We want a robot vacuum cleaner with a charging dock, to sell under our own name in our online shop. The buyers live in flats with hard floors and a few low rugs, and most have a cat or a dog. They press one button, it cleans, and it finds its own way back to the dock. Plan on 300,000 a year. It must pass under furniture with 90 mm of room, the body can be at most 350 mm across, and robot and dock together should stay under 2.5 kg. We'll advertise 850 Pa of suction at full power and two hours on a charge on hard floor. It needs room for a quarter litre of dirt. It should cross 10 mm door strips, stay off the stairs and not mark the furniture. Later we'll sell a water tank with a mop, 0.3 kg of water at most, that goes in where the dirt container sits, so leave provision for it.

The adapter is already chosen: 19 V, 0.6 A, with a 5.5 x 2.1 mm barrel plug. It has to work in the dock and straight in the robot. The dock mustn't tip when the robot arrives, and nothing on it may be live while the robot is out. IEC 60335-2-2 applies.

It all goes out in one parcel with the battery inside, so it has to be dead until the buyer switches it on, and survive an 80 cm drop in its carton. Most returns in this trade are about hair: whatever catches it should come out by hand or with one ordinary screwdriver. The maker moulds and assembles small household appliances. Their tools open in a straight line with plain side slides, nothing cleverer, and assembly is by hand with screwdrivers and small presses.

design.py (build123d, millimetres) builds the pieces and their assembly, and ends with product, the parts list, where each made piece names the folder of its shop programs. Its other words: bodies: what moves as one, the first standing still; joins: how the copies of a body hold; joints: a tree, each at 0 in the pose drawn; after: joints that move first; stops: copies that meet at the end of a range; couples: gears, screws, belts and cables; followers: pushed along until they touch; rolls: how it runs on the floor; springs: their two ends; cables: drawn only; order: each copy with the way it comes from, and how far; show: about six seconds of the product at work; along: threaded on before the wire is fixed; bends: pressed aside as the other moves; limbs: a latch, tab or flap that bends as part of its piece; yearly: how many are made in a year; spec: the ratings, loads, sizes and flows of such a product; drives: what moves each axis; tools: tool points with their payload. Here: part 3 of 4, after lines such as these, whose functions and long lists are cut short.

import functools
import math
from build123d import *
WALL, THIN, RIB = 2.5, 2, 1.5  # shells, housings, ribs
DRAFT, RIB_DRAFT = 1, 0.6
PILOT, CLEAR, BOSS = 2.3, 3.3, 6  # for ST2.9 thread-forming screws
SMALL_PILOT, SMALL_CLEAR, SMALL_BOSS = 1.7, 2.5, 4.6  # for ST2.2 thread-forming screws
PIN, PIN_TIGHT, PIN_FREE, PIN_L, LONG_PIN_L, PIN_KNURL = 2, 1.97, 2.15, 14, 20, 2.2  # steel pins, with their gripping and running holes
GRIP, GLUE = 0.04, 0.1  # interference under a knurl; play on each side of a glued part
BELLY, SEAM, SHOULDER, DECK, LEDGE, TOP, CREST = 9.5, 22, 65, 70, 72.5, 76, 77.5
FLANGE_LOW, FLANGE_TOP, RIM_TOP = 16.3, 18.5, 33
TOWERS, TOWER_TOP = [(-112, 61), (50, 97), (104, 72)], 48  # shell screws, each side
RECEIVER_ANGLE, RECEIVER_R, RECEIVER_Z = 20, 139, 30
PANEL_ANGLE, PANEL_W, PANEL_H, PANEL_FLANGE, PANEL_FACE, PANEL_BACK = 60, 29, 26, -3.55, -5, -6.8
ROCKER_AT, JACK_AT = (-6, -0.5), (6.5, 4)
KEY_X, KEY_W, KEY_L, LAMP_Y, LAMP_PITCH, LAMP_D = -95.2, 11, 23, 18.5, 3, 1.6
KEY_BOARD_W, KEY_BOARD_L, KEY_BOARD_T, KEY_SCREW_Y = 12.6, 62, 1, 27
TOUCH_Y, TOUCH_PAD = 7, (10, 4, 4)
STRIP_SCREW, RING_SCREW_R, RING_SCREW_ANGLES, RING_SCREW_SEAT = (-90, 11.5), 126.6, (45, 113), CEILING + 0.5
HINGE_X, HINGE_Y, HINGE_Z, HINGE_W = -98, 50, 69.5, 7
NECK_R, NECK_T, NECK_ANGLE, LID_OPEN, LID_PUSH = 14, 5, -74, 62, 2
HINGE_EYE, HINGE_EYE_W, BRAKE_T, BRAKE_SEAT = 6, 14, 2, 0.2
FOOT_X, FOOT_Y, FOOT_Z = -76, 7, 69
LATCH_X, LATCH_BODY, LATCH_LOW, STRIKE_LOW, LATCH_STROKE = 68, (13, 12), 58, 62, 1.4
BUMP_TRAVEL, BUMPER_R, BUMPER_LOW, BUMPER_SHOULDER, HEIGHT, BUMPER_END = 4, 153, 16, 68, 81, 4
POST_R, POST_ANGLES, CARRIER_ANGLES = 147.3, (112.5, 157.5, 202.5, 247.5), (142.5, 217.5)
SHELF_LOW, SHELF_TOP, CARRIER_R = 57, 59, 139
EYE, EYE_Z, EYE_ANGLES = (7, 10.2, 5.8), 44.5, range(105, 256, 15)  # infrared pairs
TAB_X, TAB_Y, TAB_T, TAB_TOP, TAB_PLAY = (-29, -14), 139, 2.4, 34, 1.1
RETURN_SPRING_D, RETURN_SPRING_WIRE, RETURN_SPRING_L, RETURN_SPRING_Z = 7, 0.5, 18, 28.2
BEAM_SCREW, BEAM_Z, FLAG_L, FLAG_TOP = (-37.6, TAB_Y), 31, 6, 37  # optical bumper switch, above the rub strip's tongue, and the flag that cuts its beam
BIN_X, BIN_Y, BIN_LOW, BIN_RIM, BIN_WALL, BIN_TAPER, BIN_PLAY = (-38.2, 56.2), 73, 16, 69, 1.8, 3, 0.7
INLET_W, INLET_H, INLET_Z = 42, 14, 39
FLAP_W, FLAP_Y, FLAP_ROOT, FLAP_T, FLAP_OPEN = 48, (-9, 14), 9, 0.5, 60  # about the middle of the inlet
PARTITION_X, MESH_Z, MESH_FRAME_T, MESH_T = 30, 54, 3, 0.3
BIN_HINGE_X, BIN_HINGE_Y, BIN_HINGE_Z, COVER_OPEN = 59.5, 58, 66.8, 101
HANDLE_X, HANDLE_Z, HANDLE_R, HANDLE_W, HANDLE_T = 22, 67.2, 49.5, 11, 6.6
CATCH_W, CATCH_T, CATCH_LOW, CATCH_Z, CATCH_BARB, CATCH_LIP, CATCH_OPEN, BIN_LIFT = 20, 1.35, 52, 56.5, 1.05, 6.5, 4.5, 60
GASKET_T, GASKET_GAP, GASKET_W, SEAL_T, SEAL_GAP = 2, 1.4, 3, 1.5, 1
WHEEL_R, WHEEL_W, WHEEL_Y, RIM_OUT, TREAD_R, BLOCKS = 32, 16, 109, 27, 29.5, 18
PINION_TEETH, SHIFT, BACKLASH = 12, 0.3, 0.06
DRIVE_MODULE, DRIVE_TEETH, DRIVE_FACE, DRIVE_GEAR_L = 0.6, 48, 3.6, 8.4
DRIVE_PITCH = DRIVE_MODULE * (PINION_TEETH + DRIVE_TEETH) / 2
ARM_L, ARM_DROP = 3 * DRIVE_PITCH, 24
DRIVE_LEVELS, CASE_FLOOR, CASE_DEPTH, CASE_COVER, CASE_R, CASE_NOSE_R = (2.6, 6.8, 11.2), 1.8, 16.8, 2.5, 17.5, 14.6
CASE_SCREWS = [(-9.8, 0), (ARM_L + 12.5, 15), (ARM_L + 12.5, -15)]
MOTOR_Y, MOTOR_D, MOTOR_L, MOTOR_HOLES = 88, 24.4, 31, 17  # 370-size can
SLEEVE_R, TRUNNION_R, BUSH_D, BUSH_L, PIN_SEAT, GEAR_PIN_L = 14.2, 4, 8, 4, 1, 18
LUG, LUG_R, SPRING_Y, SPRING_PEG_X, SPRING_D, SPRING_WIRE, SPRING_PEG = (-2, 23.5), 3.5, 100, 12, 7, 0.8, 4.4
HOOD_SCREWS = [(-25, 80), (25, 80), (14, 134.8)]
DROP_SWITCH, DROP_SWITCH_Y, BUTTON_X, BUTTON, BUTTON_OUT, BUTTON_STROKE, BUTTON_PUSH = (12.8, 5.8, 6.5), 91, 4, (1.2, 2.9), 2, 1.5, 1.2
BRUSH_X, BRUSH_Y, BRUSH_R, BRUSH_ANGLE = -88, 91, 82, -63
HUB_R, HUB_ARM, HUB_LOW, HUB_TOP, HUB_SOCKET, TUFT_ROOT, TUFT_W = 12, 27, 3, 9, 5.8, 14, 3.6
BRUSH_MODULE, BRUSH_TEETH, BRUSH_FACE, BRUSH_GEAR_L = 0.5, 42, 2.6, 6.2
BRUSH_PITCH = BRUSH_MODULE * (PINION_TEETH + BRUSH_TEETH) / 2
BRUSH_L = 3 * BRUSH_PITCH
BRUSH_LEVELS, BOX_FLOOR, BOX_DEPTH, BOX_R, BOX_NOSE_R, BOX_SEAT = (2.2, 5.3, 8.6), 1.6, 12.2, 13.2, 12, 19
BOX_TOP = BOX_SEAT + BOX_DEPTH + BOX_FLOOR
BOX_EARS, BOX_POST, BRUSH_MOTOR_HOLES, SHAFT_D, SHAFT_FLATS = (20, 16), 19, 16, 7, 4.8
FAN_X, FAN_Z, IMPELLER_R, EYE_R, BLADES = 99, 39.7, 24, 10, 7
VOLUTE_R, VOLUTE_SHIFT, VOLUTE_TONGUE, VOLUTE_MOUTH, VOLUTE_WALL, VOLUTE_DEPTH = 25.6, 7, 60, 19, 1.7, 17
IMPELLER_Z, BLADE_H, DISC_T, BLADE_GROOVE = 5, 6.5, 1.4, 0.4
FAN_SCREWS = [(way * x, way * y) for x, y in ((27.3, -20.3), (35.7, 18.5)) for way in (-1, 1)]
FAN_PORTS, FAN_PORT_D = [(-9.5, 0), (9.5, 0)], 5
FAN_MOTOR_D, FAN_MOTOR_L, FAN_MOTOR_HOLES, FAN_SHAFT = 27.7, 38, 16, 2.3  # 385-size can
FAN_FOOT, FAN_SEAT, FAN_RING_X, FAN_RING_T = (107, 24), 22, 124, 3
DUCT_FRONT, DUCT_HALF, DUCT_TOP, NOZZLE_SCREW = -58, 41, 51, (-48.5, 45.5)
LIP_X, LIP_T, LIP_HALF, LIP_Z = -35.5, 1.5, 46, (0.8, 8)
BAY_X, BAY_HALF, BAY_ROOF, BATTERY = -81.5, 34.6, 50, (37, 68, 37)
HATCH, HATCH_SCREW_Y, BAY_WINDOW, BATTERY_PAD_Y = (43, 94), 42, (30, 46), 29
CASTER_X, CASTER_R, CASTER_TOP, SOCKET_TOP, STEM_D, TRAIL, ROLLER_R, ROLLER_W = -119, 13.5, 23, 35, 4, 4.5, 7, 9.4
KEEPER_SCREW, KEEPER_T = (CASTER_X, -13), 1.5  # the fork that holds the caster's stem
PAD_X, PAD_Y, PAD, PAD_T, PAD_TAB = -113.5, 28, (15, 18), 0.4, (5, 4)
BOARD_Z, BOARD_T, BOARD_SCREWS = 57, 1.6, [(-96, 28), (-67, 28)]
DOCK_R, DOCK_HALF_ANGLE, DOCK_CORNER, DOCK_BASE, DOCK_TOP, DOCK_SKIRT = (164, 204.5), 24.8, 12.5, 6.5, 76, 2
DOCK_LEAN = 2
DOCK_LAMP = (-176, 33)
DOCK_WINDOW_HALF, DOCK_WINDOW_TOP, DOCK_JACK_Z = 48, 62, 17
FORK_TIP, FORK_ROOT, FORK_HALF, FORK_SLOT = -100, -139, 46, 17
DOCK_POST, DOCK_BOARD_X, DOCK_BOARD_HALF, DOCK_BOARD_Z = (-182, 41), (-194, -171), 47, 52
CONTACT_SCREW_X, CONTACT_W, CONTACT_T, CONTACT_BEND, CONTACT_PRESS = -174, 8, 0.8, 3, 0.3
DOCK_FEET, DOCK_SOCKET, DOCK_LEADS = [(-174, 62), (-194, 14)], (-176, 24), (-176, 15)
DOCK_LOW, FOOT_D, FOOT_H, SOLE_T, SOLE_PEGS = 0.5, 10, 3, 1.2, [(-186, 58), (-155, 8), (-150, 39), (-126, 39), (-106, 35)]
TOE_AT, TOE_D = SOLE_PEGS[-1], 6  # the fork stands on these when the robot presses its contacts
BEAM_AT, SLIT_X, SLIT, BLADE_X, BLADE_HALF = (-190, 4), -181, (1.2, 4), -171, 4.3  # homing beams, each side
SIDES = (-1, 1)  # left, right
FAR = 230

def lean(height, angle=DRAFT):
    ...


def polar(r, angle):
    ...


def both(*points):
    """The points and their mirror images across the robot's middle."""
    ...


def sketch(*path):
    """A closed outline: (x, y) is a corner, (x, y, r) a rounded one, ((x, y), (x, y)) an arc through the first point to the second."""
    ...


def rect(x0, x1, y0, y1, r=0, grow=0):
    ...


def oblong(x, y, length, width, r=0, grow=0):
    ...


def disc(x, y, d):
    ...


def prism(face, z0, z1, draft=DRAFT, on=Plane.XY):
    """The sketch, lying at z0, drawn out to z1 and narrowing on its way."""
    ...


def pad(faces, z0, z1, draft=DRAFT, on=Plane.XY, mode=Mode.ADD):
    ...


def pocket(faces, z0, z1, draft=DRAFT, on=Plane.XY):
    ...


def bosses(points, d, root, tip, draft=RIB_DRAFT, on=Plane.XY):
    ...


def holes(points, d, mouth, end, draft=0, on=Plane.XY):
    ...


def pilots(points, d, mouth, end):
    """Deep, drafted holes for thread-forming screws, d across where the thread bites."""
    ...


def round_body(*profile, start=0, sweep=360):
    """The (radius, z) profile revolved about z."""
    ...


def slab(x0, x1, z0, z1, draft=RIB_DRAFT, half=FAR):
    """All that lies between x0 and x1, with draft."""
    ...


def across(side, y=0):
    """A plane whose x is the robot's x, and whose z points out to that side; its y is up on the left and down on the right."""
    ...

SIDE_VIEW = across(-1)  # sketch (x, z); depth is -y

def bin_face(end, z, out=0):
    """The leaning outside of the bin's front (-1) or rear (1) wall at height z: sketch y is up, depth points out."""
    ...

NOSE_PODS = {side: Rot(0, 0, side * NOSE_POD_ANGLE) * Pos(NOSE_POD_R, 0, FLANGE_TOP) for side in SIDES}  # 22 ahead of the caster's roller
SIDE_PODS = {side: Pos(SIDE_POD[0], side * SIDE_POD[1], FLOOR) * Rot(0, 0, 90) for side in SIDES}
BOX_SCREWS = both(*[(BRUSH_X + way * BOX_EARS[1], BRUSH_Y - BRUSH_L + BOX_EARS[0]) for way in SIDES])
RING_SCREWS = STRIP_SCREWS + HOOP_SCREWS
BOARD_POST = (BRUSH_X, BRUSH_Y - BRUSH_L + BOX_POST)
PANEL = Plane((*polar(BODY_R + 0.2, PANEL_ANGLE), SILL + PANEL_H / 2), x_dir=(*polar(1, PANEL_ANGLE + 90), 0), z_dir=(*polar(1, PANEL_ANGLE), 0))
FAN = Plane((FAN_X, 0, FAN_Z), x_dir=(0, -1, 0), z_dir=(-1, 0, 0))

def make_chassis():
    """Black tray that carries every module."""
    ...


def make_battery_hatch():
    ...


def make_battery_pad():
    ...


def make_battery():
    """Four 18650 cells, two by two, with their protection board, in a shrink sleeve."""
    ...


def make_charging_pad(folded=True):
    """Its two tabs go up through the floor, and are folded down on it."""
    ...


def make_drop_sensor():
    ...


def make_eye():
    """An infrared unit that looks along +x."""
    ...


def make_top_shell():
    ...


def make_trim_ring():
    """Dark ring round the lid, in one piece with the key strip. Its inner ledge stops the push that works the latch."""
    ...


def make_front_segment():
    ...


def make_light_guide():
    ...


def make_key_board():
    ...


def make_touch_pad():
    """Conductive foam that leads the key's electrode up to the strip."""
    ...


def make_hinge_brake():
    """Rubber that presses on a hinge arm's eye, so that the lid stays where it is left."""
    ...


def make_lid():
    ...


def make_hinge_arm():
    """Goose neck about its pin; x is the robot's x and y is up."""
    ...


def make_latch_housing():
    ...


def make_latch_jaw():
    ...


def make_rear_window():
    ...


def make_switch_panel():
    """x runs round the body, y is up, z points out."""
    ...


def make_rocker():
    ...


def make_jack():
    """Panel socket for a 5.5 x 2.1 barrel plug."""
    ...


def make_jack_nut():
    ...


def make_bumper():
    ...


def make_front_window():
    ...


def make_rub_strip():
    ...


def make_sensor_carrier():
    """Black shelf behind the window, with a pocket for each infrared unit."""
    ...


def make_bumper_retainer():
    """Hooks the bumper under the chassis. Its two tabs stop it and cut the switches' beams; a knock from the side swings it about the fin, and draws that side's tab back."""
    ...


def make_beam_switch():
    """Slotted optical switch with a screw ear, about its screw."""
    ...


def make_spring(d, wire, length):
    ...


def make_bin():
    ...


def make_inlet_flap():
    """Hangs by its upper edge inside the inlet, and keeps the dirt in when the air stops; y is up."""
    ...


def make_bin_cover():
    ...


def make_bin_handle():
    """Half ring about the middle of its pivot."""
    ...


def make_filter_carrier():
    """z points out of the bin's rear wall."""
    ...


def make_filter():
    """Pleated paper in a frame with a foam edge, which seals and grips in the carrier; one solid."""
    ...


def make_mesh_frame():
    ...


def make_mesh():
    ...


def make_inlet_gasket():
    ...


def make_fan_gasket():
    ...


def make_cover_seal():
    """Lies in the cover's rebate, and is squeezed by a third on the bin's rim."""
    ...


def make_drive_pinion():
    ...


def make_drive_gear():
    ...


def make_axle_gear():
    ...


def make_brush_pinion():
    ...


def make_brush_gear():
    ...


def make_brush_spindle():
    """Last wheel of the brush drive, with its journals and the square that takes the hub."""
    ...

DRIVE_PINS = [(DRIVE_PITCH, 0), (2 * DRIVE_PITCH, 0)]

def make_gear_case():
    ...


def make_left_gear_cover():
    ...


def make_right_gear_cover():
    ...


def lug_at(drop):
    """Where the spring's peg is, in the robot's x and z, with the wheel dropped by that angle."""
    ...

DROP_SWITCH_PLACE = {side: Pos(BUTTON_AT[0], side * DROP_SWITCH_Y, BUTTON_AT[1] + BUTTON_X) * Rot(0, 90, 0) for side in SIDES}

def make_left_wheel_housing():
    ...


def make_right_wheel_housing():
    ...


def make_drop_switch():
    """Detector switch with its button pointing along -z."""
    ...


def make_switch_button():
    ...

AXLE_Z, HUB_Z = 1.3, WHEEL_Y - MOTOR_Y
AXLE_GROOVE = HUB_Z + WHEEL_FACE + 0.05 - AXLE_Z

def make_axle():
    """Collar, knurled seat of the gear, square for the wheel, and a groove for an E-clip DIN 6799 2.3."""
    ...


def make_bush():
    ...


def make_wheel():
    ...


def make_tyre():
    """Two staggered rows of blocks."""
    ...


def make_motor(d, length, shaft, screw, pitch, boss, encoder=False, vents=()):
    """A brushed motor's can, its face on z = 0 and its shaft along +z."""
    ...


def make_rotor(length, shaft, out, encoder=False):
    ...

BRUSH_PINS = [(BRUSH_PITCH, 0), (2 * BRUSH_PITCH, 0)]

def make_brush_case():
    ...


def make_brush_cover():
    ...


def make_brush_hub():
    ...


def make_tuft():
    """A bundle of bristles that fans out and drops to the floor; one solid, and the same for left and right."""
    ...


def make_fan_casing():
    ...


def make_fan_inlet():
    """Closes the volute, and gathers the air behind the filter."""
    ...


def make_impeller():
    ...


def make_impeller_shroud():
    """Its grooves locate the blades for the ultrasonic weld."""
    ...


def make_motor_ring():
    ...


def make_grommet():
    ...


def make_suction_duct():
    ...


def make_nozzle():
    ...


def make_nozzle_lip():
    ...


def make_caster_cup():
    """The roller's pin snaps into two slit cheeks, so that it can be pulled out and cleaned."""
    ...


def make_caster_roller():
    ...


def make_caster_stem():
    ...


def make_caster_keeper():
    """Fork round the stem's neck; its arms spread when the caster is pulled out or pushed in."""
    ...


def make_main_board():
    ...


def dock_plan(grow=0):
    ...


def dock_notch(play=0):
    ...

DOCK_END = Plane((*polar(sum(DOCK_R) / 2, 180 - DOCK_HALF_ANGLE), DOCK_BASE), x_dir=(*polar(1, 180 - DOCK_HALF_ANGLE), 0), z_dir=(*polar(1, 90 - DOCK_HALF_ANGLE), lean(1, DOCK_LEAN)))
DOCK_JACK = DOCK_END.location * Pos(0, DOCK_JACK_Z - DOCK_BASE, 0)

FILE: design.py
def make_dock_tower():
    with BuildPart() as part:
        pad(dock_plan(), DOCK_BASE, DOCK_TOP, DOCK_LEAN)
        fillet(part.edges().group_by(Axis.Z)[-1], 1.5)
        pocket(dock_plan(-THIN), DOCK_BASE, DOCK_TOP - WALL, DOCK_LEAN)
        pocket(dock_plan(-5), DOCK_TOP, DOCK_TOP - 0.4, 0)
        add(dock_notch(), mode=Mode.SUBTRACT)
        bosses(both(DOCK_POST), BOSS, DOCK_TOP - 1, DOCK_BOARD_Z + BOARD_T)
        pilots(both(DOCK_POST), PILOT, DOCK_BOARD_Z + BOARD_T, DOCK_TOP - 3)
        # Baffle: each beam shines through a slit and past an edge of the blade, so that left and right overlap by only 1.6 degrees to each side
        low = DOCK_BOARD_Z + BOARD_T + 0.1
        baffle = [rect(BEAM_AT[0] - 2, BLADE_X, -0.85, 0.85), oblong(SLIT_X, 0, 1.7, 4 * BEAM_AT[1] + 2), oblong(BLADE_X, 0, 1.7, 2 * BLADE_HALF + 0.4)]
        pad(baffle, DOCK_TOP - WALL + 0.5, low, RIB_DRAFT)
        pocket([oblong(SLIT_X, side * BEAM_AT[1], 3, SLIT[0]) for side in SIDES], low, low + SLIT[1], RIB_DRAFT)
        holes([DOCK_LAMP], 3 + GLUE, DOCK_TOP, DOCK_TOP - WALL)
        holes([(0, 0)], 8.2, 1, -THIN - 1, on=Plane(DOCK_JACK))
    return part.part


def make_dock_window():
    r = lambda z, inset: DOCK_R[0] + lean(z - DOCK_BASE, DOCK_LEAN) + inset
    band = lambda a, b, top: round_body((r(DOCK_BASE, a), DOCK_BASE), (r(DOCK_BASE, b), DOCK_BASE), (r(top, b), top), (r(top, a), top), start=150, sweep=60)
    with BuildPart() as part:
        add(band(0, THIN + 0.5, DOCK_WINDOW_TOP) & dock_notch(0.15))
        add(band(THIN + 0.05, THIN + 1.2, DOCK_WINDOW_TOP + 3) & prism(rect(-FAR, -100, -DOCK_WINDOW_HALF - 3, DOCK_WINDOW_HALF + 3), DOCK_BASE - 1, DOCK_TOP))
    return part.part


def dock_footprint(grow):
    """Plinth and forked foot; the fork takes the caster."""
    half, slot, tip, root = FORK_HALF + grow, FORK_SLOT - grow, FORK_TIP + grow, FORK_ROOT + grow
    side = [(-175, half + 14), (-148, half, 20), (tip, half, 11 + grow), (tip, slot, 11 + grow), (root, slot, 15 - grow)]
    return [dock_plan(DOCK_SKIRT + grow), sketch(*side, *[(p[0], -p[1], *p[2:]) for p in side[::-1]])]


def make_dock_base():
    under = DOCK_BASE - THIN
    with BuildPart() as part:
        pad(dock_footprint(0), DOCK_LOW, DOCK_BASE, 8)
        pocket(dock_footprint(-THIN), DOCK_LOW, under, 8)
        pad([disc(x, y, FOOT_D + 0.6) for x, y in both(*DOCK_FEET)], under, FOOT_H)
        bosses(both(DOCK_POST), 9, DOCK_BASE, DOCK_BOARD_Z)
        holes(both(DOCK_POST), 6, under, DOCK_BOARD_Z - THIN, RIB_DRAFT)
        holes(both(DOCK_POST), CLEAR, under, DOCK_BOARD_Z)
        bosses(both((CONTACT_SCREW_X, PAD_Y)), SMALL_BOSS, DOCK_BASE, DOCK_BASE + 5)
        holes(both((CONTACT_SCREW_X, PAD_Y)), SMALL_PILOT, under, DOCK_BASE + 5)
        pad([oblong(-160, y + way * (CONTACT_W / 2 + 0.9), 8, RIB) for y in (-PAD_Y, PAD_Y) for way in SIDES], under, under - 1.5, 0)
        pocket([rect(PAD_X - 9, PAD_X + 6, y - CONTACT_W / 2 - 0.7, y + CONTACT_W / 2 + 0.7, 1) for y in (-PAD_Y, PAD_Y)], under, DOCK_BASE, 0)
        holes(both((CONTACT_SCREW_X - 7, PAD_Y)), 4, under, DOCK_BASE)
    return part.part


def make_dock_sole():
    """Shuts the contacts and their screws off from the floor."""
    top = DOCK_LOW + SOLE_T
    with BuildPart() as part:
        pad(dock_footprint(-THIN - GLUE), DOCK_LOW, top, 8)
        add(slab(1 - DOCK_R[1], FAR, DOCK_LOW, top), mode=Mode.INTERSECT)  # a flat keeps the gate's stub off the base's rim
        bosses(both(*SOLE_PEGS), 2, top, DOCK_BASE - THIN)
        bosses(both(TOE_AT), TOE_D, DOCK_LOW, 0, 30)
        holes(both(*DOCK_FEET), FOOT_D + 0.6, DOCK_LOW, top)
        holes(both(DOCK_POST), 6.5, DOCK_LOW, top)
    return part.part


CONTACT_Z = DOCK_BASE - THIN - CONTACT_T
CONTACT_TAIL, CONTACT_LEG = 9, 3.8
CONTACT_RISE = BELLY - PAD_T + CONTACT_PRESS - CONTACT_Z + (CONTACT_BEND + CONTACT_T) * (math.sqrt(2) - 1)  # to the corner of its crest, outside
CONTACT_CREST = PAD_X - CONTACT_SCREW_X


def make_dock_contact():
    """Leaf about its screw, with a hump that rises at 45 degrees."""
    t, r, x, z, leg = CONTACT_T, CONTACT_BEND, CONTACT_CREST, CONTACT_RISE, CONTACT_LEG
    d = t * math.sqrt(2)
    side = sketch((-CONTACT_TAIL, 0), (x - z + d, 0, r + t), (x, z - d, r), (x + leg - d / 2, z - leg - d / 2), (x + leg, z - leg), (x, z, r + t), (x - z + t, t, r), (-CONTACT_TAIL, t))
    with BuildPart() as part:
        pad(side, -CONTACT_W / 2, CONTACT_W / 2, 0, SIDE_VIEW)
        holes([(0, 0)], SMALL_CLEAR, 0, t)
    return part.part


def make_dock_board():
    with BuildPart() as part:
        pad(rect(*DOCK_BOARD_X, -DOCK_BOARD_HALF, DOCK_BOARD_HALF), 0, BOARD_T, 0)
        holes(both(DOCK_POST), CLEAR, 0, BOARD_T)
    return part.part


def make_light_pipe():
    with BuildPart() as part:
        bosses([(0, 0)], 3, 0, DOCK_BOARD_Z + BOARD_T + 1.6 - DOCK_TOP, 0)
        bosses([(0, 0)], 4.5, -WALL, -WALL - 1, 0)
    return part.part


def make_plug():
    """Barrel plug, 5.5 x 2.1."""
    with BuildPart() as part:
        add(round_body((1.04, -7), (2.75, -7), (2.75, 2.2), (4.5, 2.2), (4.5, 18), (2.8, 20), (2.2, 28), (0, 28), (0, 1), (1.04, 1)))
    return part.part


# Standard parts
def make_screw(d, length, head, height, point):
    """Pan head with a cross recess, bearing on z = 0."""
    with BuildPart() as part:
        add(round_body((0, -length), (0.1 * d if point > 1 else 0.38 * d, -length), (d / 2, point - length), (d / 2, 0), (head / 2, 0), (head / 2, 0.5 * height), (0.32 * head, height), (0, height)))
        pocket([oblong(0, 0, 0.5 * head, 0.12 * head), oblong(0, 0, 0.12 * head, 0.5 * head)], height, 0.45 * height, 0)
    return part.part


def make_pin(length):
    with BuildPart() as part:
        add(round_body((0, 0), (0.8, 0), (1, 0.2), (1, length - 0.2), (0.8, length), (0, length)))
    return part.part


def make_knurled_pin():
    """Its knurl is at z = 0, and goes in last."""
    return make_pin(PIN_L)


def make_clip(groove, outside, mouth):
    with BuildPart() as part:
        bosses([(0, 0)], outside, 0, 0.6, 0)
        holes([(0, 0)], groove, 0, 0.6)
        pocket(rect(0, outside, -mouth / 2, mouth / 2), 0, 0.6, 0)
    return part.part


def make_foot():
    with BuildPart() as part:
        add(round_body((0, -FOOT_H), (4.2, -FOOT_H), (FOOT_D / 2, 0), (0, 0)))
    return part.part


# Places
def upright(x, y, z):
    return Pos(x, y, z)


def inverted(x, y, z):
    return Pos(x, y, z) * Rot(180, 0, 0)


def sideways(x, y, z, side=1):
    return Pos(x, y, z) * across(side).location


ARM = {side: sideways(-ARM_L, side * MOTOR_Y, WHEEL_R, side) for side in SIDES}
BOX = {side: Plane((BRUSH_X, side * (BRUSH_Y - BRUSH_L), BOX_TOP), x_dir=(0, side, 0), z_dir=(0, 0, -1)).location for side in SIDES}
HUB = {side: Pos(BRUSH_X, side * BRUSH_Y, 0) * Rot(0, 0, BRUSH_ANGLE) for side in SIDES}
BUMPER, CASTER, AT_FAN = Pos(-BUMP_TRAVEL, 0, 0), Pos(CASTER_X, 0, 0), FAN.location
FLAP = bin_face(-1, INLET_Z, -BIN_WALL - FLAP_T).location
HOOK = (SPRING_PEG + SPRING_WIRE) / 2 + 0.1  # from a peg's axis to the wire that lies round it
SPRING_END = lug_at(0)[0] - HOOK
SPRING_L, SPRING_Z = SPRING_PEG_X + HOOK - SPRING_END, lug_at(0)[1]
HAND = {-1: "left", 1: "right"}
NUMBER = {-1: 1, 1: 2}

SCREWS = {  # ST2.9 x 9.5
    "shell": [inverted(x, y, TOWER_TOP - THIN) for x, y in both(*TOWERS)],
    "housings": [upright(x, y, WHEEL_R + THIN) for x, y in both(*HOOD_SCREWS)],
    "brush drives": [upright(x, y, BOX_SEAT + BOX_FLOOR + THIN) for x, y in BOX_SCREWS],
    "dock": [inverted(x, y, DOCK_BOARD_Z - THIN) for x, y in both(DOCK_POST)],
}
LONG_SCREWS = {  # ST2.9 x 13
    "fan": [upright(x, y, FAN_SEAT + 5.7) for x, y in both(FAN_FOOT)],
    "nozzle": [inverted(x, y, BELLY - RIB) for x, y in both(NOZZLE_SCREW)],
}
LONG_SMALL_SCREWS = {  # ST2.2 x 9.5
    "retainer": [BUMPER * inverted(*polar(POST_R, angle), SHELF_LOW - RIB) for angle in POST_ANGLES],
    **{f"{HAND[side]} case": [ARM[side] * Pos(x, y, CASE_DEPTH + CASE_COVER) for x, y in CASE_SCREWS] for side in SIDES},
}

SMALL_SCREWS = {  # ST2.2 x 6.5
    "fan": [AT_FAN * Pos(x, y, VOLUTE_DEPTH + THIN) for x, y in FAN_SCREWS],
    "beam switches": [upright(x, y, BEAM_Z + 1.5) for x, y in both(BEAM_SCREW)],
    "caster keeper": [upright(*KEEPER_SCREW, SOCKET_TOP + KEEPER_T)],
    "main board": [upright(x, y, BOARD_Z + BOARD_T) for x, y in both(*BOARD_SCREWS, BOARD_POST)],
    "key board": [upright(x, y, DECK + KEY_BOARD_T) for x, y in both((KEY_X, KEY_SCREW_Y))],
    "ring": [inverted(x, y, RING_SCREW_SEAT) for x, y in RING_SCREWS],
    "lid": [inverted(x, y, FOOT_Z - 2.05) for x, y in both((FOOT_X, HINGE_Y - FOOT_Y), (FOOT_X, HINGE_Y + FOOT_Y))],
    "carrier": [BUMPER * inverted(*polar(POST_R, angle), SHELF_LOW) for angle in CARRIER_ANGLES],
    "hatch": [inverted(x, y, BELLY) for x, y in both((BAY_X, HATCH_SCREW_Y))],
    **{f"{HAND[side]} brush": [inverted(BRUSH_X, side * BRUSH_Y, HUB_SOCKET - 1.3)] for side in SIDES},  # the spindle's square takes the torque
    "contacts": [inverted(x, y, CONTACT_Z) for x, y in both((CONTACT_SCREW_X, PAD_Y))],
}
MOTOR_SCREWS = {  # M2.5 x 5, with thread lock
    **{HAND[side]: [ARM[side] * Pos(x, y, CASE_FLOOR) for x, y in both((0, MOTOR_HOLES / 2))] for side in SIDES},
    "fan": [AT_FAN * Pos(x, y, THIN) for x, y in both((0, FAN_MOTOR_HOLES / 2))],
}
BRUSH_MOTOR_SCREWS = {HAND[side]: [BOX[side] * Pos(x, y, BOX_FLOOR) for x, y in both((0, BRUSH_MOTOR_HOLES / 2))] for side in SIDES}  # M2 x 4, with thread lock
SHORT_PINS = {HAND[side]: [BOX[side] * Pos(x, y, PIN_SEAT) for x, y in BRUSH_PINS] for side in SIDES}  # 2 x 14, shut in at both ends
LONG_PINS = {  # 2 x 20, shut in at both ends
    "lid": [sideways(HINGE_X, y - LONG_PIN_L / 2, HINGE_Z) for y in (-HINGE_Y, HINGE_Y)],
    "roller": [CASTER * sideways(TRAIL, -LONG_PIN_L / 2, ROLLER_R)],
}
KNURLED_PINS = {
    "cover": [sideways(BIN_HINGE_X, side * (BIN_HINGE_Y + PIN_L / 2), BIN_HINGE_Z, -side) for side in SIDES],
    "handle": [sideways(HANDLE_X, side * (HANDLE_R + 5.8), HANDLE_Z, -side) for side in SIDES],
}
FASTENERS = {"Screw": SCREWS, "Long screw": LONG_SCREWS, "Small screw": SMALL_SCREWS, "Long small screw": LONG_SMALL_SCREWS, "Motor screw": MOTOR_SCREWS,
             "Brush motor screw": BRUSH_MOTOR_SCREWS, "Short pin": SHORT_PINS, "Long pin": LONG_PINS, "Knurled pin": KNURLED_PINS}
in_carrier = lambda angle: BUMPER * Rot(0, 0, angle) * Pos(CARRIER_R + RIB + 0.1 + EYE[0] / 2, 0, EYE_Z)
RECEIVERS = [Rot(0, 0, side * RECEIVER_ANGLE) * Pos(RECEIVER_R, 0, RECEIVER_Z) for side in SIDES] + [in_carrier(180)]


def every(table):
    return [place for places in table.values() for place in places]


def named(piece, use):
    """The copies of a fastener that serve that use."""
    uses = [key for key, places in FASTENERS[piece].items() for _ in places]
    return [f"{piece}-{k + 1}" for k, key in enumerate(uses) if key == use]


def copies(piece, count, first=1):
    return [f"{piece}-{k}" for k in range(first, first + count)]


def sided(piece, side, each=1):
    """The copies of a piece on that side."""
    return copies(piece, each, 1 + each * (side > 0))


def at(place, *point):
    return [round(v, 3) for v in (place * Pos(*point)).position]


def make_suspension_spring():
    eye = SPRING_PEG + 0.25
    with BuildPart() as part:
        add(make_spring(SPRING_D, SPRING_WIRE, SPRING_L))
        pocket([disc(0, HOOK, eye), rect(0, SPRING_D, HOOK - eye / 2, HOOK + eye / 2)], -SPRING_D, SPRING_D, 0, SIDE_VIEW)
        holes([(0, SPRING_L - HOOK)], eye, -SPRING_D, SPRING_D, on=Plane.YZ)
        pocket(oblong(0, SPRING_L, 2.4, HOOK), 0, SPRING_D, 0, Plane.YZ)
    return part.part


def make_bumper_spring():
    return make_spring(RETURN_SPRING_D, RETURN_SPRING_WIRE, RETURN_SPRING_L)


if __name__ == "__main__":
    gear_case, drive_pinion, axle_gear, axle, bush, wheel = make_gear_case(), make_drive_pinion(), make_axle_gear(), make_axle(), make_bush(), make_wheel()
    wheel_motor, wheel_rotor = make_motor(MOTOR_D, MOTOR_L, PIN, 2.5, MOTOR_HOLES, 6.4, True), make_rotor(MOTOR_L, PIN, 6.6, True)
    brush_motor, brush_rotor = make_motor(MOTOR_D, 12.3, PIN, 2, BRUSH_MOTOR_HOLES, 6.2), make_rotor(12.3, PIN, 5.2)
    brush_case, brush_cover, brush_pinion, spindle, hub, tuft = make_brush_case(), make_brush_cover(), make_brush_pinion(), make_brush_spindle(), make_brush_hub(), make_tuft()
    suspension_spring, bumper_spring, drop_switch, beam_switch = make_suspension_spring(), make_bumper_spring(), make_drop_switch(), make_beam_switch()
    switch_button, long_pin = make_switch_button(), make_pin(LONG_PIN_L)
    eye, drop_sensor, charging_pad, light_guide, hinge_arm, battery_pad = make_eye(), make_drop_sensor(), make_charging_pad(), make_light_guide(), make_hinge_arm(), make_battery_pad()
    jack, jack_nut, grommet, contact, foot, short_pin, gear_pin = make_jack(), make_jack_nut(), make_grommet(), make_dock_contact(), make_foot(), make_pin(PIN_L), make_pin(GEAR_PIN_L)
    touch_pad, hinge_brake, knurled_pin, wheel_clip = make_touch_pad(), make_hinge_brake(), make_knurled_pin(), make_clip(2.3, 6, 1.94)
    screw, long_screw = make_screw(2.9, 9.5, 5.5, 2.4, 2.3), make_screw(2.9, 13, 5.5, 2.4, 2.3)
    small_screw, long_small_screw = make_screw(2.2, 6.5, 4.2, 1.8, 1.75), make_screw(2.2, 9.5, 4.2, 1.8, 1.75)
    motor_screw, brush_motor_screw = make_screw(2.5, 5, 5, 2.1, 0.3), make_screw(2, 4, 4, 1.6, 0.25)
    assembly = Compound(children=[
        Location() * make_chassis(),  # Chassis-1
        Location() * make_top_shell(),  # Top shell-1
        Location() * make_trim_ring(),  # Trim ring-1
        Location() * make_front_segment(),  # Front segment-1
        Location() * make_lid(),  # Lid-1
        *[sideways(HINGE_X, y, HINGE_Z, -1) * hinge_arm for y in (-HINGE_Y, HINGE_Y)],  # Hinge arm
        *[Pos(x, y, TOP - THIN - BRAKE_SEAT - BRAKE_T) * hinge_brake for x, y in both((HINGE_X, HINGE_Y))],  # Hinge brake
        Pos(LATCH_X, 0, 0) * make_latch_housing(),  # Latch housing-1
        Pos(LATCH_X, 0, 0) * make_latch_jaw(),  # Latch jaw-1
        Pos(KEY_X, 0, DECK) * make_key_board(),  # Key board-1
        *[Pos(x, y, DECK + KEY_BOARD_T) * touch_pad for x, y in both((KEY_X, TOUCH_Y))],  # Touch pad
        *[Pos(x, y, TOP - THIN) * light_guide for x, y in both((KEY_X, LAMP_Y))],  # Light guide
        Location() * make_rear_window(),  # Rear window-1
        *[place * eye for place in RECEIVERS],  # Receiver
        PANEL.location * make_switch_panel(),  # Switch panel-1
        PANEL.location * Pos(*ROCKER_AT, PANEL_FACE) * make_rocker(),  # Rocker switch-1
        PANEL.location * Pos(*JACK_AT, PANEL_FACE) * jack,  # Charging socket-1
        PANEL.location * Pos(*JACK_AT, PANEL_BACK - 4) * jack_nut,  # Socket nut-1
        BUMPER * make_bumper(),  # Bumper-1
        BUMPER * make_front_window(),  # Front window-1
        BUMPER * make_rub_strip(),  # Rub strip-1
        BUMPER * make_sensor_carrier(),  # Sensor carrier-1
        *[in_carrier(angle) * eye for angle in EYE_ANGLES if angle != 180],  # Obstacle sensor
        BUMPER * make_bumper_retainer(),  # Bumper retainer-1
        *[Pos(TAB_X[1], side * TAB_Y, RETURN_SPRING_Z) * Rot(0, 90, 0) * bumper_spring for side in SIDES],  # Bumper spring
        *[Pos(BEAM_SCREW[0], side * TAB_Y, BEAM_Z) * beam_switch for side in SIDES],  # Bumper switch
        Location() * make_bin(),  # Bin-1
        FLAP * make_inlet_flap(),  # Inlet flap-1
        Location() * make_bin_cover(),  # Bin cover-1
        Pos(sum(BIN_X) / 2, 0, BIN_RIM + SEAL_GAP - SEAL_T) * make_cover_seal(),  # Cover seal-1
        Pos(HANDLE_X, 0, HANDLE_Z) * make_bin_handle(),  # Bin handle-1
        bin_face(1, FAN_Z).location * make_filter_carrier(),  # Filter carrier-1
        bin_face(1, FAN_Z).location * make_filter(),  # Filter-1
        Location() * make_mesh_frame(),  # Mesh frame-1
        Pos(0, 0, MESH_Z + MESH_FRAME_T) * make_mesh(),  # Mesh-1
        Location() * make_suction_duct(),  # Suction duct-1
        bin_face(-1, INLET_Z, GASKET_GAP - GASKET_T).location * make_inlet_gasket(),  # Inlet gasket-1
        Location() * make_nozzle(),  # Nozzle-1
        Plane.YZ.offset(LIP_X - LIP_T / 2).location * make_nozzle_lip(),  # Nozzle lip-1
        AT_FAN * make_fan_casing(),  # Fan casing-1
        AT_FAN * make_fan_inlet(),  # Fan inlet-1
        bin_face(1, FAN_Z, GASKET_GAP - GASKET_T).location * make_fan_gasket(),  # Fan gasket-1
        AT_FAN * make_motor(FAN_MOTOR_D, FAN_MOTOR_L, FAN_SHAFT, 2.5, FAN_MOTOR_HOLES, 10, vents=FAN_PORTS),  # Fan motor-1
        AT_FAN * make_rotor(FAN_MOTOR_L, FAN_SHAFT, IMPELLER_Z + 7),  # Fan rotor-1
        AT_FAN * Pos(0, 0, IMPELLER_Z) * make_impeller(),  # Impeller-1
        AT_FAN * Pos(0, 0, IMPELLER_Z + DISC_T + BLADE_H) * make_impeller_shroud(),  # Impeller shroud-1
        AT_FAN * Pos(0, 0, FAN_X - FAN_RING_X - 8) * make_motor_ring(),  # Motor ring-1
        *[Pos(x, y, FAN_SEAT) * grommet for x, y in both(FAN_FOOT)],  # Grommet
        *[ARM[side] * gear_case for side in SIDES],  # Gear case
        ARM[-1] * make_left_gear_cover(),  # Left gear cover-1
        ARM[1] * make_right_gear_cover(),  # Right gear cover-1
        *[ARM[side] * wheel_motor for side in SIDES],  # Wheel motor
        *[ARM[side] * wheel_rotor for side in SIDES],  # Wheel rotor
        *[ARM[side] * Pos(0, 0, DRIVE_LEVELS[0] - 0.3) * drive_pinion for side in SIDES],  # Drive pinion
        *[ARM[side] * Pos(*pin, level) * make_drive_gear() for side in SIDES for pin, level in zip(DRIVE_PINS, DRIVE_LEVELS)],  # Drive gear
        *[ARM[side] * Pos(*pin, PIN_SEAT) * gear_pin for side in SIDES for pin in DRIVE_PINS],  # Gear pin
        *[ARM[side] * Pos(ARM_L, 0, DRIVE_LEVELS[2]) * axle_gear for side in SIDES],  # Axle gear
        *[ARM[side] * Pos(ARM_L, 0, AXLE_Z) * axle for side in SIDES],  # Axle
        *[ARM[side] * Pos(ARM_L, 0, z) * bush for side in SIDES for z in (1.2, CASE_DEPTH)],  # Bush
        *[ARM[side] * Pos(ARM_L, 0, HUB_Z) * wheel for side in SIDES],  # Wheel
        *[ARM[side] * Pos(ARM_L, 0, HUB_Z) * make_tyre() for side in SIDES],  # Tyre
        *[ARM[side] * Pos(ARM_L, 0, AXLE_Z + AXLE_GROOVE + 0.02) * wheel_clip for side in SIDES],  # Wheel clip
        Location() * make_left_wheel_housing(),  # Left wheel housing-1
        Location() * make_right_wheel_housing(),  # Right wheel housing-1
        *[Pos(SPRING_END, side * SPRING_Y, SPRING_Z) * Rot(0, 90, 0) * suspension_spring for side in SIDES],  # Suspension spring
        *[DROP_SWITCH_PLACE[side] * drop_switch for side in SIDES],  # Wheel switch
        *[DROP_SWITCH_PLACE[side] * switch_button for side in SIDES],  # Switch button
        *[BOX[side] * brush_case for side in SIDES],  # Brush case
        *[BOX[side] * brush_cover for side in SIDES],  # Brush cover
        *[BOX[side] * brush_motor for side in SIDES],  # Brush motor
        *[BOX[side] * brush_rotor for side in SIDES],  # Brush rotor
        *[BOX[side] * Pos(0, 0, BRUSH_LEVELS[0] - 0.25) * brush_pinion for side in SIDES],  # Brush pinion
        *[BOX[side] * Pos(*pin, level) * make_brush_gear() for side in SIDES for pin, level in zip(BRUSH_PINS, BRUSH_LEVELS)],  # Brush gear
        *[BOX[side] * Pos(BRUSH_L, 0, BRUSH_LEVELS[2]) * spindle for side in SIDES],  # Brush spindle
        *[HUB[side] * hub for side in SIDES],  # Brush hub
        *[HUB[side] * Rot(0, 0, 120 * k) * tuft for side in SIDES for k in range(3)],  # Tuft
        CASTER * make_caster_cup(),  # Caster cup-1
        CASTER * make_caster_stem(),  # Caster stem-1
        CASTER * sideways(TRAIL, 0, ROLLER_R) * make_caster_roller(),  # Caster roller-1
        CASTER * Pos(0, 0, SOCKET_TOP) * make_caster_keeper(),  # Caster keeper-1
        Pos(BAY_X, 0, BELLY + THIN) * make_battery(),  # Battery-1
        *[Pos(x, y, BAY_ROOF - 2) * battery_pad for x, y in both((BAY_X, BATTERY_PAD_Y))],  # Battery pad
        Pos(BAY_X, 0, BELLY) * make_battery_hatch(),  # Battery hatch-1
        *[Pos(x, y, BELLY - PAD_T) * charging_pad for x, y in both((PAD_X, PAD_Y))],  # Charging pad
        *[pods[side] * drop_sensor for pods in (NOSE_PODS, SIDE_PODS) for side in SIDES],  # Drop sensor
        Pos(0, 0, BOARD_Z) * make_main_board(),  # Main board-1
        Location() * make_dock_base(),  # Dock base-1
        Location() * make_dock_sole(),  # Dock sole-1
        Location() * make_dock_tower(),  # Dock tower-1
        Location() * make_dock_window(),  # Dock window-1
        Pos(0, 0, DOCK_BOARD_Z) * make_dock_board(),  # Dock board-1
        Pos(*DOCK_LAMP, DOCK_TOP) * make_light_pipe(),  # Dock lamp-1
        *[Pos(x, y, CONTACT_Z) * contact for x, y in both((CONTACT_SCREW_X, PAD_Y))],  # Dock contact
        *[Pos(x, y, FOOT_H) * foot for x, y in both(*DOCK_FEET)],  # Dock foot
        DOCK_JACK * jack,  # Charging socket-2
        DOCK_JACK * Pos(0, 0, -THIN - 4) * jack_nut,  # Socket nut-2
        DOCK_JACK * make_plug(),  # Adapter plug-1
        *[place * screw for place in every(SCREWS)],  # Screw
        *[place * long_screw for place in every(LONG_SCREWS)],  # Long screw
        *[place * small_screw for place in every(SMALL_SCREWS)],  # Small screw
        *[place * long_small_screw for place in every(LONG_SMALL_SCREWS)],  # Long small screw
        *[place * motor_screw for place in every(MOTOR_SCREWS)],  # Motor screw
        *[place * brush_motor_screw for place in every(BRUSH_MOTOR_SCREWS)],  # Brush motor screw
        *[place * short_pin for place in every(SHORT_PINS)],  # Short pin
        *[place * long_pin for place in every(LONG_PINS)],  # Long pin
        *[place * knurled_pin for place in every(KNURLED_PINS)],  # Knurled pin
    ])

WHITE, BLACK, GOLD, DARK, SMOKE = "#eef0f6 plastic", "#141416 plastic", "#cfb27c plastic", "#1d1a22 plastic", "#3b3d45 plastic"
YELLOW, BLUE, NATURAL, GREY = "#f4b823 plastic", "#5b9bd5 plastic", "#efece0 plastic", "#77787a plastic"
ACETAL = "acetal (POM)"
MADE = {
    "Chassis": ("ABS", BLACK), "Top shell": ("ABS", WHITE), "Trim ring": ("PC", DARK), "Front segment": ("ABS", GOLD), "Lid": ("ABS", GOLD),
    "Hinge arm": (ACETAL, WHITE), "Light guide": ("PC", "#3050ff plastic"), "Rear window": ("PC", DARK), "Switch panel": ("ABS", BLACK),
    "Bumper": ("ABS", WHITE), "Front window": ("PC", DARK), "Rub strip": ("TPE", "#e4e4de plastic"), "Sensor carrier": ("ABS", BLACK), "Bumper retainer": ("ABS", BLACK),
    "Bin": ("ABS", SMOKE), "Bin cover": ("ABS", SMOKE), "Bin handle": ("ABS", YELLOW), "Filter carrier": ("ABS", BLUE), "Mesh frame": ("PP", BLUE),
    "Suction duct": ("ABS", BLACK), "Nozzle": ("ABS", YELLOW), "Nozzle lip": ("rubber", "black rubber"), "Inlet gasket": ("foam", "black foam"), "Fan gasket": ("foam", "black foam"),
    "Inlet flap": ("rubber", "black rubber"), "Cover seal": ("foam", "black foam"),
    "Fan casing": ("PA6-GF30", BLACK), "Fan inlet": ("ABS", BLACK), "Impeller": ("PA6-GF30", GREY), "Impeller shroud": ("PA6-GF30", GREY), "Motor ring": ("rubber", "black rubber"),
    "Gear case": ("ABS", BLACK), "Left gear cover": ("ABS", BLACK), "Right gear cover": ("ABS", BLACK), "Left wheel housing": ("ABS", BLACK), "Right wheel housing": ("ABS", BLACK),
    "Drive pinion": (ACETAL, NATURAL), "Drive gear": (ACETAL, NATURAL), "Axle gear": (ACETAL, NATURAL), "Axle": ("cold-heading steel C10C", "zinc steel"),
    "Wheel": ("ABS", BLACK), "Tyre": ("TPE", GREY), "Suspension spring": ("spring steel", "steel"), "Bumper spring": ("spring steel", "steel"),
    "Brush case": ("ABS", BLACK), "Brush cover": ("PA6", BLACK), "Brush pinion": (ACETAL, NATURAL), "Brush gear": (ACETAL, NATURAL), "Brush spindle": (ACETAL, NATURAL), "Brush hub": ("PA6", BLACK),
    "Caster cup": (ACETAL, BLACK), "Caster roller": ("PA6", WHITE), "Caster keeper": (ACETAL, NATURAL), "Caster stem": ("cold-heading steel C10C", "zinc steel"),
    "Hinge brake": ("rubber", "black rubber"), "Touch pad": ("foam", "grey foam"), "Knurled pin": ("stainless steel 304", "stainless steel"),
    "Battery hatch": ("ABS", BLACK), "Battery pad": ("foam", "black foam"), "Charging pad": ("brass C260", "nickel"),
    "Main board": ("FR4", "black"), "Key board": ("FR4", "green"), "Dock board": ("FR4", "green"),
    "Dock base": ("ABS", BLACK), "Dock sole": ("ABS", BLACK), "Dock tower": ("ABS", BLACK), "Dock window": ("PC", BLACK), "Dock contact": ("phosphor bronze", "nickel"),
}


def unit(name, grams, finish=BLACK, **more):
    return {"bought": name, "grams": grams, "finish": finish, **more}


def tapped(d, pitch, spacing):
    return [{"male": False, "d": d, "pitch": pitch, "from": [x, y, 0], "to": [x, y, -4]} for x, y in both((0, spacing / 2))]


WHEEL_MOTOR = "brushed DC motor 370, 12 V 2 W, 4800 rpm, with knurled shaft and Hall encoder"
BRUSH_MOTOR = "brushed DC motor 300, 12 V 0.6 W, 6400 rpm, with knurled shaft"
FAN_MOTOR = "brushed DC fan motor 385, 14.4 V 12 W, 15000 rpm, vented, with cooling fan and knurled shaft"
DETECTOR = "plunger detector switch, 0.1 A, 1.5 mm travel"
LATCH = "push-push door latch, snap-in"
pieces = {name: {"folder": name.lower().replace(" ", "_"), "material": material, "finish": finish} for name, (material, finish) in MADE.items()}
pieces["Dock contact"]["flexible"] = True  # bent further than it sits, it presses with 0.7 N
pieces["Charging pad"]["set"] = True
pieces.update({
    "Wheel motor": unit(WHEEL_MOTOR, 58, "zinc steel", threads=tapped(2.5, 0.45, MOTOR_HOLES)), "Wheel rotor": unit(WHEEL_MOTOR, 1.5, "steel"),
    "Brush motor": unit(BRUSH_MOTOR, 24, "zinc steel", threads=tapped(2, 0.4, BRUSH_MOTOR_HOLES)), "Brush rotor": unit(BRUSH_MOTOR, 0.5, "steel"),
    "Fan motor": unit(FAN_MOTOR, 78, "zinc steel", threads=tapped(2.5, 0.45, FAN_MOTOR_HOLES)), "Fan rotor": unit(FAN_MOTOR, 1.7, "steel"),
    "Battery": unit("lithium-ion battery pack 4S1P 18650, 14.4 V 2600 mAh, with protection board and thermistor", 200, "#2f6fd0 plastic"),
    "Latch housing": unit(LATCH, 2), "Latch jaw": unit(LATCH, 0.5),
    "Rocker switch": unit("rocker switch KCD11, 3 A, snap-in", 2.5), "Charging socket": {"bought": "JACK 5.5x2.1"}, "Socket nut": {"bought": "ISO4035 M8x1"},
    "Obstacle sensor": unit("infrared reflective sensor, 3.3 V", 1), "Receiver": unit("infrared receiver 38 kHz, 3.3 V", 1), "Drop sensor": unit("infrared cliff sensor module, 3.3 V", 2),
    "Bumper switch": unit("slotted optical switch, 3.3 V", 1), "Wheel switch": unit(DETECTOR, 1), "Switch button": unit(DETECTOR, 0.05, "red plastic"),
    "Filter": unit("pleated HEPA filter 90 x 26 x 10, with foam edge and pull tab", 6, "white paper", material="foam"),
    "Mesh": unit("woven nylon filter mesh, 0.3 thick", 1, "#8a8f98 plastic", material="PA6"),
    "Tuft": unit("tuft of nylon bristles", 0.5, material="PA6", flexible=True), "Grommet": unit("rubber grommet 9 x 6 with brass eyelet, bore 3", 0.4, "black rubber", material="rubber"),
    "Bush": unit("sintered bronze bush 5 x 8 x 4", 0.9, "bronze", material="sintered bronze"),
    "Dock lamp": unit("light pipe 3 x 21, with collar", 0.2, "#20d060 plastic", material="PC"), "Dock foot": {"bought": "FOOT 10x3"}, "Adapter plug": unit("barrel plug 5.5 x 2.1 of the 19 V 0.6 A adapter's lead", 4),
    "Screw": {"bought": "TAPPING 2.9x9.5"}, "Long screw": {"bought": "TAPPING 2.9x13"}, "Small screw": {"bought": "TAPPING 2.2x6.5"}, "Long small screw": {"bought": "TAPPING 2.2x9.5"},
    "Motor screw": {"bought": "ISO7045 M2.5x5"}, "Brush motor screw": {"bought": "ISO7045 M2x4"},
    "Short pin": {"bought": "ISO2338 2x14"}, "Long pin": {"bought": "ISO2338 2x20"}, "Gear pin": {"bought": "ISO2338 2x18"}, "Wheel clip": {"bought": "DIN6799 2.3"},
})

UP, DOWN, FORE, AFT, ACROSS = [0, 0, 1], [0, 0, -1], [-1, 0, 0], [1, 0, 0], [0, 1, 0]
EYES = copies("Obstacle sensor", len(EYE_ANGLES) - 1) + ["Receiver-3"]
DOCK = ["Dock base-1", "Dock sole-1", "Dock tower-1", "Dock window-1", "Dock board-1", "Dock lamp-1", *copies("Dock contact", 2), *copies("Dock foot", 4), "Charging socket-2", "Socket nut-2", "Adapter plug-1", *named("Screw", "dock"), *named("Small screw", "contacts")]
bodies = {
    "frame": [],
    "bumper": ["Bumper-1", "Front window-1", "Rub strip-1", "Sensor carrier-1", "Bumper retainer-1", *EYES, *named("Small screw", "carrier"), *named("Long small screw", "retainer")],
    "lid": ["Lid-1", *copies("Hinge arm", 2), *named("Small screw", "lid")],
    "latch": ["Latch jaw-1"],
    "bin": ["Bin-1", "Inlet flap-1", "Filter carrier-1", "Filter-1", "Mesh frame-1", "Mesh-1", *named("Knurled pin", "cover")],
    "bin cover": ["Bin cover-1", "Cover seal-1", *named("Knurled pin", "handle")],
    "bin handle": ["Bin handle-1"],
    "fan": ["Fan rotor-1", "Impeller-1", "Impeller shroud-1"],
    "caster": ["Caster cup-1", "Caster stem-1", *named("Long pin", "roller")],
    "roller": ["Caster roller-1"],
    "dock": DOCK,
}


def hinge(name, on, point, axis, **more):
    return {"name": name, "type": "hinge", "on": on, "moves": name, "at": list(point), "axis": axis, **more}


def slide(name, point, axis, travel, **more):
    return {"name": name, "type": "slide", "on": "frame", "moves": name, "at": list(point), "axis": axis, "range": [0, travel], **more}


UNDOCK = 250
LID_UP = {"latch": LATCH_STROKE, "lid": LID_OPEN}
joints = [
    slide("bumper", (TAB_X[0], 0, FLANGE_TOP), AFT, BUMP_TRAVEL),  # it also swings half a degree about its nose fin, which draws the struck side's tab back by 2.5
    slide("latch", (LATCH_X, 0, STRIKE_LOW), AFT, LATCH_STROKE),
    hinge("lid", "frame", (HINGE_X, 0, HINGE_Z), [0, -1, 0], range=[0, LID_OPEN], after={"latch": LATCH_STROKE}, holds_by=["Hinge brake-1", "Hinge arm-1"]),  # the latch keeps it shut
    slide("bin", (0, 0, BIN_LOW), UP, BIN_LIFT, after=LID_UP, comes_out=True, lifts_off=True),
    hinge("bin cover", "bin", (BIN_HINGE_X, 0, BIN_HINGE_Z), ACROSS, range=[0, COVER_OPEN], after={**LID_UP, "bin": BIN_LIFT, "catch": CATCH_OPEN}, holds_by=["Bin cover-1", "Bin-1"]),
    hinge("bin handle", "bin cover", (HANDLE_X, 0, HANDLE_Z), ACROSS, range=[0, 92], after=LID_UP),
    slide("dock", (FORK_ROOT, 0, DOCK_BASE), FORE, UNDOCK, loose=True),  # no guide: the dock stands on the floor, and the robot drives off it
    hinge("fan", "frame", (FAN_X, 0, FAN_Z), FORE),
    hinge("caster", "frame", (CASTER_X, 0, CASTER_TOP), UP),
    hinge("roller", "caster", (CASTER_X + TRAIL, 0, ROLLER_R), ACROSS),
]
joins = [
    ["Front segment-1", "Top shell-1", "glue"], ["Latch housing-1", "Top shell-1", "snap"], ["Rear window-1", "Top shell-1", "glue"],
    ["Rocker switch-1", "Switch panel-1", "snap"], ["Front window-1", "Bumper-1", "glue"], ["Rub strip-1", "Bumper-1", "snap"],
    ["Filter carrier-1", "Bin-1", "glue"], ["Filter-1", "Filter carrier-1", "press"], ["Mesh frame-1", "Bin-1", "press"],
    ["Inlet flap-1", "Bin-1", "glue"], ["Cover seal-1", "Bin cover-1", "glue"], ["Dock sole-1", "Dock base-1", "glue"],
    ["Mesh-1", "Mesh frame-1", "weld"],  # the frame is melted into the weave, and the nylon stays whole
    ["Inlet gasket-1", "Suction duct-1", "glue"], ["Fan gasket-1", "Fan inlet-1", "glue"], ["Nozzle lip-1", "Nozzle-1", "press"],
    ["Impeller-1", "Fan rotor-1", "press"], ["Impeller shroud-1", "Impeller-1", "weld"], ["Motor ring-1", "Fan motor-1", "press"],
    ["Caster stem-1", "Caster cup-1", "press"], [*named("Long pin", "roller"), "Caster cup-1", "snap"],
    ["Dock window-1", "Dock tower-1", "glue"], ["Dock lamp-1", "Dock tower-1", "glue"],
    ["Adapter plug-1", "Charging socket-2", "press"],  # the socket's contact spring holds it
    *[[copy, "Sensor carrier-1", "glue"] for copy in EYES], *[[copy, "Trim ring-1", "glue"] for copy in copies("Light guide", 2) + copies("Hinge brake", 2)],
    *[[copy, "Chassis-1", "glue"] for copy in copies("Receiver", 2) + copies("Drop sensor", 4) + copies("Battery pad", 2)],
    *[[copy, "Chassis-1", "stake"] for copy in copies("Charging pad", 2)],
    *[[copy, "Key board-1", "glue"] for copy in copies("Touch pad", 2)], *[[copy, "Dock base-1", "glue"] for copy in copies("Dock foot", 4)],
    *[[pin, "Bin-1", "press"] for pin in named("Knurled pin", "cover")], *[[pin, "Bin cover-1", "press"] for pin in named("Knurled pin", "handle")],
]
stops = [{"joint": "bumper", "at": end, "between": ["Bumper retainer-1", "Chassis-1"]} for end in (0, BUMP_TRAVEL)]
stops += [{"joint": "lid", "at": LID_OPEN, "between": ["Hinge arm-1", "Trim ring-1"]}, {"joint": "bin handle", "at": 0, "between": ["Bin handle-1", "Bin cover-1"]}]
drives = [{"joint": "fan", "by": ["Fan motor-1", "Fan rotor-1"], "rated": 0.005, "peak": 0.025, "speed": 90000}]
couples, followers, springs, modules, bends = [], [], [], [], [[contact, pad_copy] for contact, pad_copy in zip(copies("Dock contact", 2), copies("Charging pad", 2))]


def put(names, way=None, travel=30, **more):
    return {"put": [names] if isinstance(names, str) else list(names), **({"from": list(way), "travel": travel} if way else {}), **more}


def group(name, *steps):
    return {"group": name, "steps": list(steps)}

for side in SIDES:
    hand, out, inward = HAND[side], [0, side, 0], [0, -side, 0]
    one = lambda piece: f"{piece}-{NUMBER[side]}"
    cover, housing = f"{hand.title()} gear cover-1", f"{hand.title()} wheel housing-1"
    gears, brush_gears, bushes = sided("Drive gear", side, 2), sided("Brush gear", side, 2), sided("Bush", side, 2)
    wheel_train = [(f"{hand} wheel rotor", one("Drive pinion")), (f"{hand} first gear", gears[0]), (f"{hand} second gear", gears[1]), (f"{hand} wheel", one("Axle gear"))]
    brush_train = [(f"{hand} brush rotor", one("Brush pinion")), (f"{hand} first brush gear", brush_gears[0]), (f"{hand} second brush gear", brush_gears[1]), (f"{hand} brush", one("Brush spindle"))]
    bodies[f"{hand} arm"] = [one("Gear case"), cover, one("Wheel motor"), *bushes, *sided("Gear pin", side, 2), *named("Motor screw", hand), *named("Long small screw", f"{hand} case")]
    bodies.update({body: [gear] for body, gear in wheel_train + brush_train})
    bodies[f"{hand} wheel rotor"].append(one("Wheel rotor"))
    bodies[f"{hand} brush rotor"].append(one("Brush rotor"))
    bodies[f"{hand} wheel"] += [one("Axle"), one("Wheel"), one("Tyre"), one("Wheel clip")]
    bodies[f"{hand} brush"] += [one("Brush hub"), *sided("Tuft", side, 3), *named("Small screw", f"{hand} brush")]
    joints.append(hinge(f"{hand} arm", "frame", at(ARM[side], 0, 0, 0), ACROSS, range=[0, ARM_DROP], lifted=True))
    bodies[f"{hand} button"] = [one("Switch button")]
    joints.append(slide(f"{hand} button", at(DROP_SWITCH_PLACE[side], BUTTON_X, 0, 0), AFT, BUTTON_STROKE))
    followers.append({"joint": f"{hand} button", "between": [one("Switch button"), cover], "toward": -1})
    joints += [hinge(body, f"{hand} arm", at(ARM[side], k * DRIVE_PITCH, 0, 0), ACROSS) for k, (body, _) in enumerate(wheel_train)]
    joints += [hinge(body, "frame", at(BOX[side], k * BRUSH_PITCH, 0, 0), UP) for k, (body, _) in enumerate(brush_train)]
    for train, count in ((wheel_train, DRIVE_TEETH), (brush_train, BRUSH_TEETH)):
        couples += [{"follows": a, "drive": b, "ratio": -count / PINION_TEETH, "between": [gear_a, gear_b]} for (a, gear_a), (b, gear_b) in list(zip(train, train[1:]))[::-1]]
    drives += [{"joint": f"{hand} wheel", "by": [one("Wheel motor"), one("Wheel rotor")], "rated": 0.15, "peak": 0.4, "speed": 450},
               {"joint": f"{hand} brush", "by": [one("Brush motor"), one("Brush rotor")], "rated": 0.025, "peak": 0.08, "speed": 900}]
    stops += [{"joint": f"{hand} arm", "at": 0, "between": [one("Gear case"), housing]}, {"joint": f"{hand} arm", "at": ARM_DROP, "between": [cover, housing]}]
    springs += [{"copy": one("Suspension spring"), "from": [f"{hand} arm", [SPRING_END, side * SPRING_Y, SPRING_Z]], "to": ["frame", [SPRING_END + SPRING_L, side * SPRING_Y, SPRING_Z]]},
                {"copy": one("Bumper spring"), "from": ["bumper", [TAB_X[1], side * TAB_Y, RETURN_SPRING_Z]], "to": ["frame", [TAB_X[1] + RETURN_SPRING_L, side * TAB_Y, RETURN_SPRING_Z]]}]
    joins += [[a, b, "press"] for a, b in [
        (one("Drive pinion"), one("Wheel rotor")), (one("Brush pinion"), one("Brush rotor")), (one("Axle gear"), one("Axle")), (bushes[0], one("Gear case")), (bushes[1], cover)]]
    joins += [[one("Wheel clip"), one("Axle"), "snap"], [one("Wheel switch"), housing, "glue"], [one("Tyre"), one("Wheel"), "overmould"], *[[one("Brush hub"), copy, "overmould"] for copy in sided("Tuft", side, 3)]]
    modules += [
        group(f"{hand} drive", put(one("Gear case")), put([bushes[0], *sided("Gear pin", side, 2)], out), put([one("Wheel motor"), one("Wheel rotor")], inward), put(named("Motor screw", hand), out),
              put(one("Drive pinion"), out), put(gears[0], out), put(gears[1], out),
              group(f"{hand} axle", put(one("Axle")), put(one("Axle gear"), out)), put(f"@{hand} axle", out),
              group(f"{hand} cover", put(cover), put(bushes[1], inward)), put(f"@{hand} cover", out, 40), put(named("Long small screw", f"{hand} case"), out),
              group(f"{hand} tyred wheel", put(one("Wheel")), put(one("Tyre"), out)), put(f"@{hand} tyred wheel", out), put(one("Wheel clip"), FORE, 8)),
        put(f"@{hand} drive", UP, 70),
        group(f"{hand} housing", put(housing), put([one("Wheel switch"), one("Switch button")], DOWN)), put(f"@{hand} housing", UP, 50),
        group(f"{hand} brush drive", put(one("Brush case")), put(named("Short pin", hand), DOWN), put([one("Brush motor"), one("Brush rotor")], UP), put(named("Brush motor screw", hand), DOWN),
              put(one("Brush pinion"), DOWN), put(brush_gears[0], DOWN), put(brush_gears[1], DOWN), put(one("Brush spindle"), DOWN), put(one("Brush cover"), DOWN)),
        put(f"@{hand} brush drive", UP, 60),
    ]

PANEL_OUT, FILTER_OUT, INLET_OUT, DOCK_OUT = (list(plane.z_dir) for plane in (PANEL, bin_face(1, FAN_Z), bin_face(-1, INLET_Z), DOCK_END))
back = lambda way: [-v for v in way]
order = [
    put("Chassis-1"), put(copies("Charging pad", 2), DOWN), put(copies("Battery pad", 2), DOWN, 50),
    put(copies("Drop sensor", 4) + copies("Receiver", 2) + copies("Bumper switch", 2) + copies("Bumper spring", 2), UP, 50), put(named("Small screw", "beam switches"), UP),
    *modules, put(named("Screw", "housings") + named("Screw", "brush drives"), UP, 50),
    put(copies("Suspension spring", 2), UP, 20),  # through the housing's slot: hooked on the arm's peg, then drawn back over the post
    group("duct", put("Suction duct-1"), put("Inlet gasket-1", back(INLET_OUT))), put("@duct", UP, 60),
    group("nozzle", put("Nozzle-1"), put("Nozzle lip-1", DOWN)), put("@nozzle", DOWN), put(named("Long screw", "nozzle"), DOWN),
    group("blower", put("Fan casing-1"), put(["Fan motor-1", "Fan rotor-1"], AFT), put(named("Motor screw", "fan"), FORE),
          group("impeller", put("Impeller-1"), put("Impeller shroud-1", FORE)), put("@impeller", FORE), put("Fan inlet-1", FORE), put(named("Small screw", "fan"), FORE),
          put("Fan gasket-1", back(FILTER_OUT)), put("Motor ring-1", AFT), put(copies("Grommet", 2), AFT, 40)),
    put("@blower", UP, 60), put(named("Long screw", "fan"), UP, 50),
    group("caster", put("Caster cup-1"), put("Caster stem-1", DOWN, 40), group("roller", put("Caster roller-1"), put(named("Long pin", "roller"), ACROSS)), put("@roller", DOWN)), put("@caster", DOWN, 40), put("Caster keeper-1", back(ACROSS), 12), put(named("Small screw", "caster keeper"), UP),
    put("Main board-1", UP), put(named("Small screw", "main board"), UP),
    group("panel", put("Switch panel-1"), put(["Rocker switch-1", "Charging socket-1"], PANEL_OUT), put("Socket nut-1", back(PANEL_OUT))),
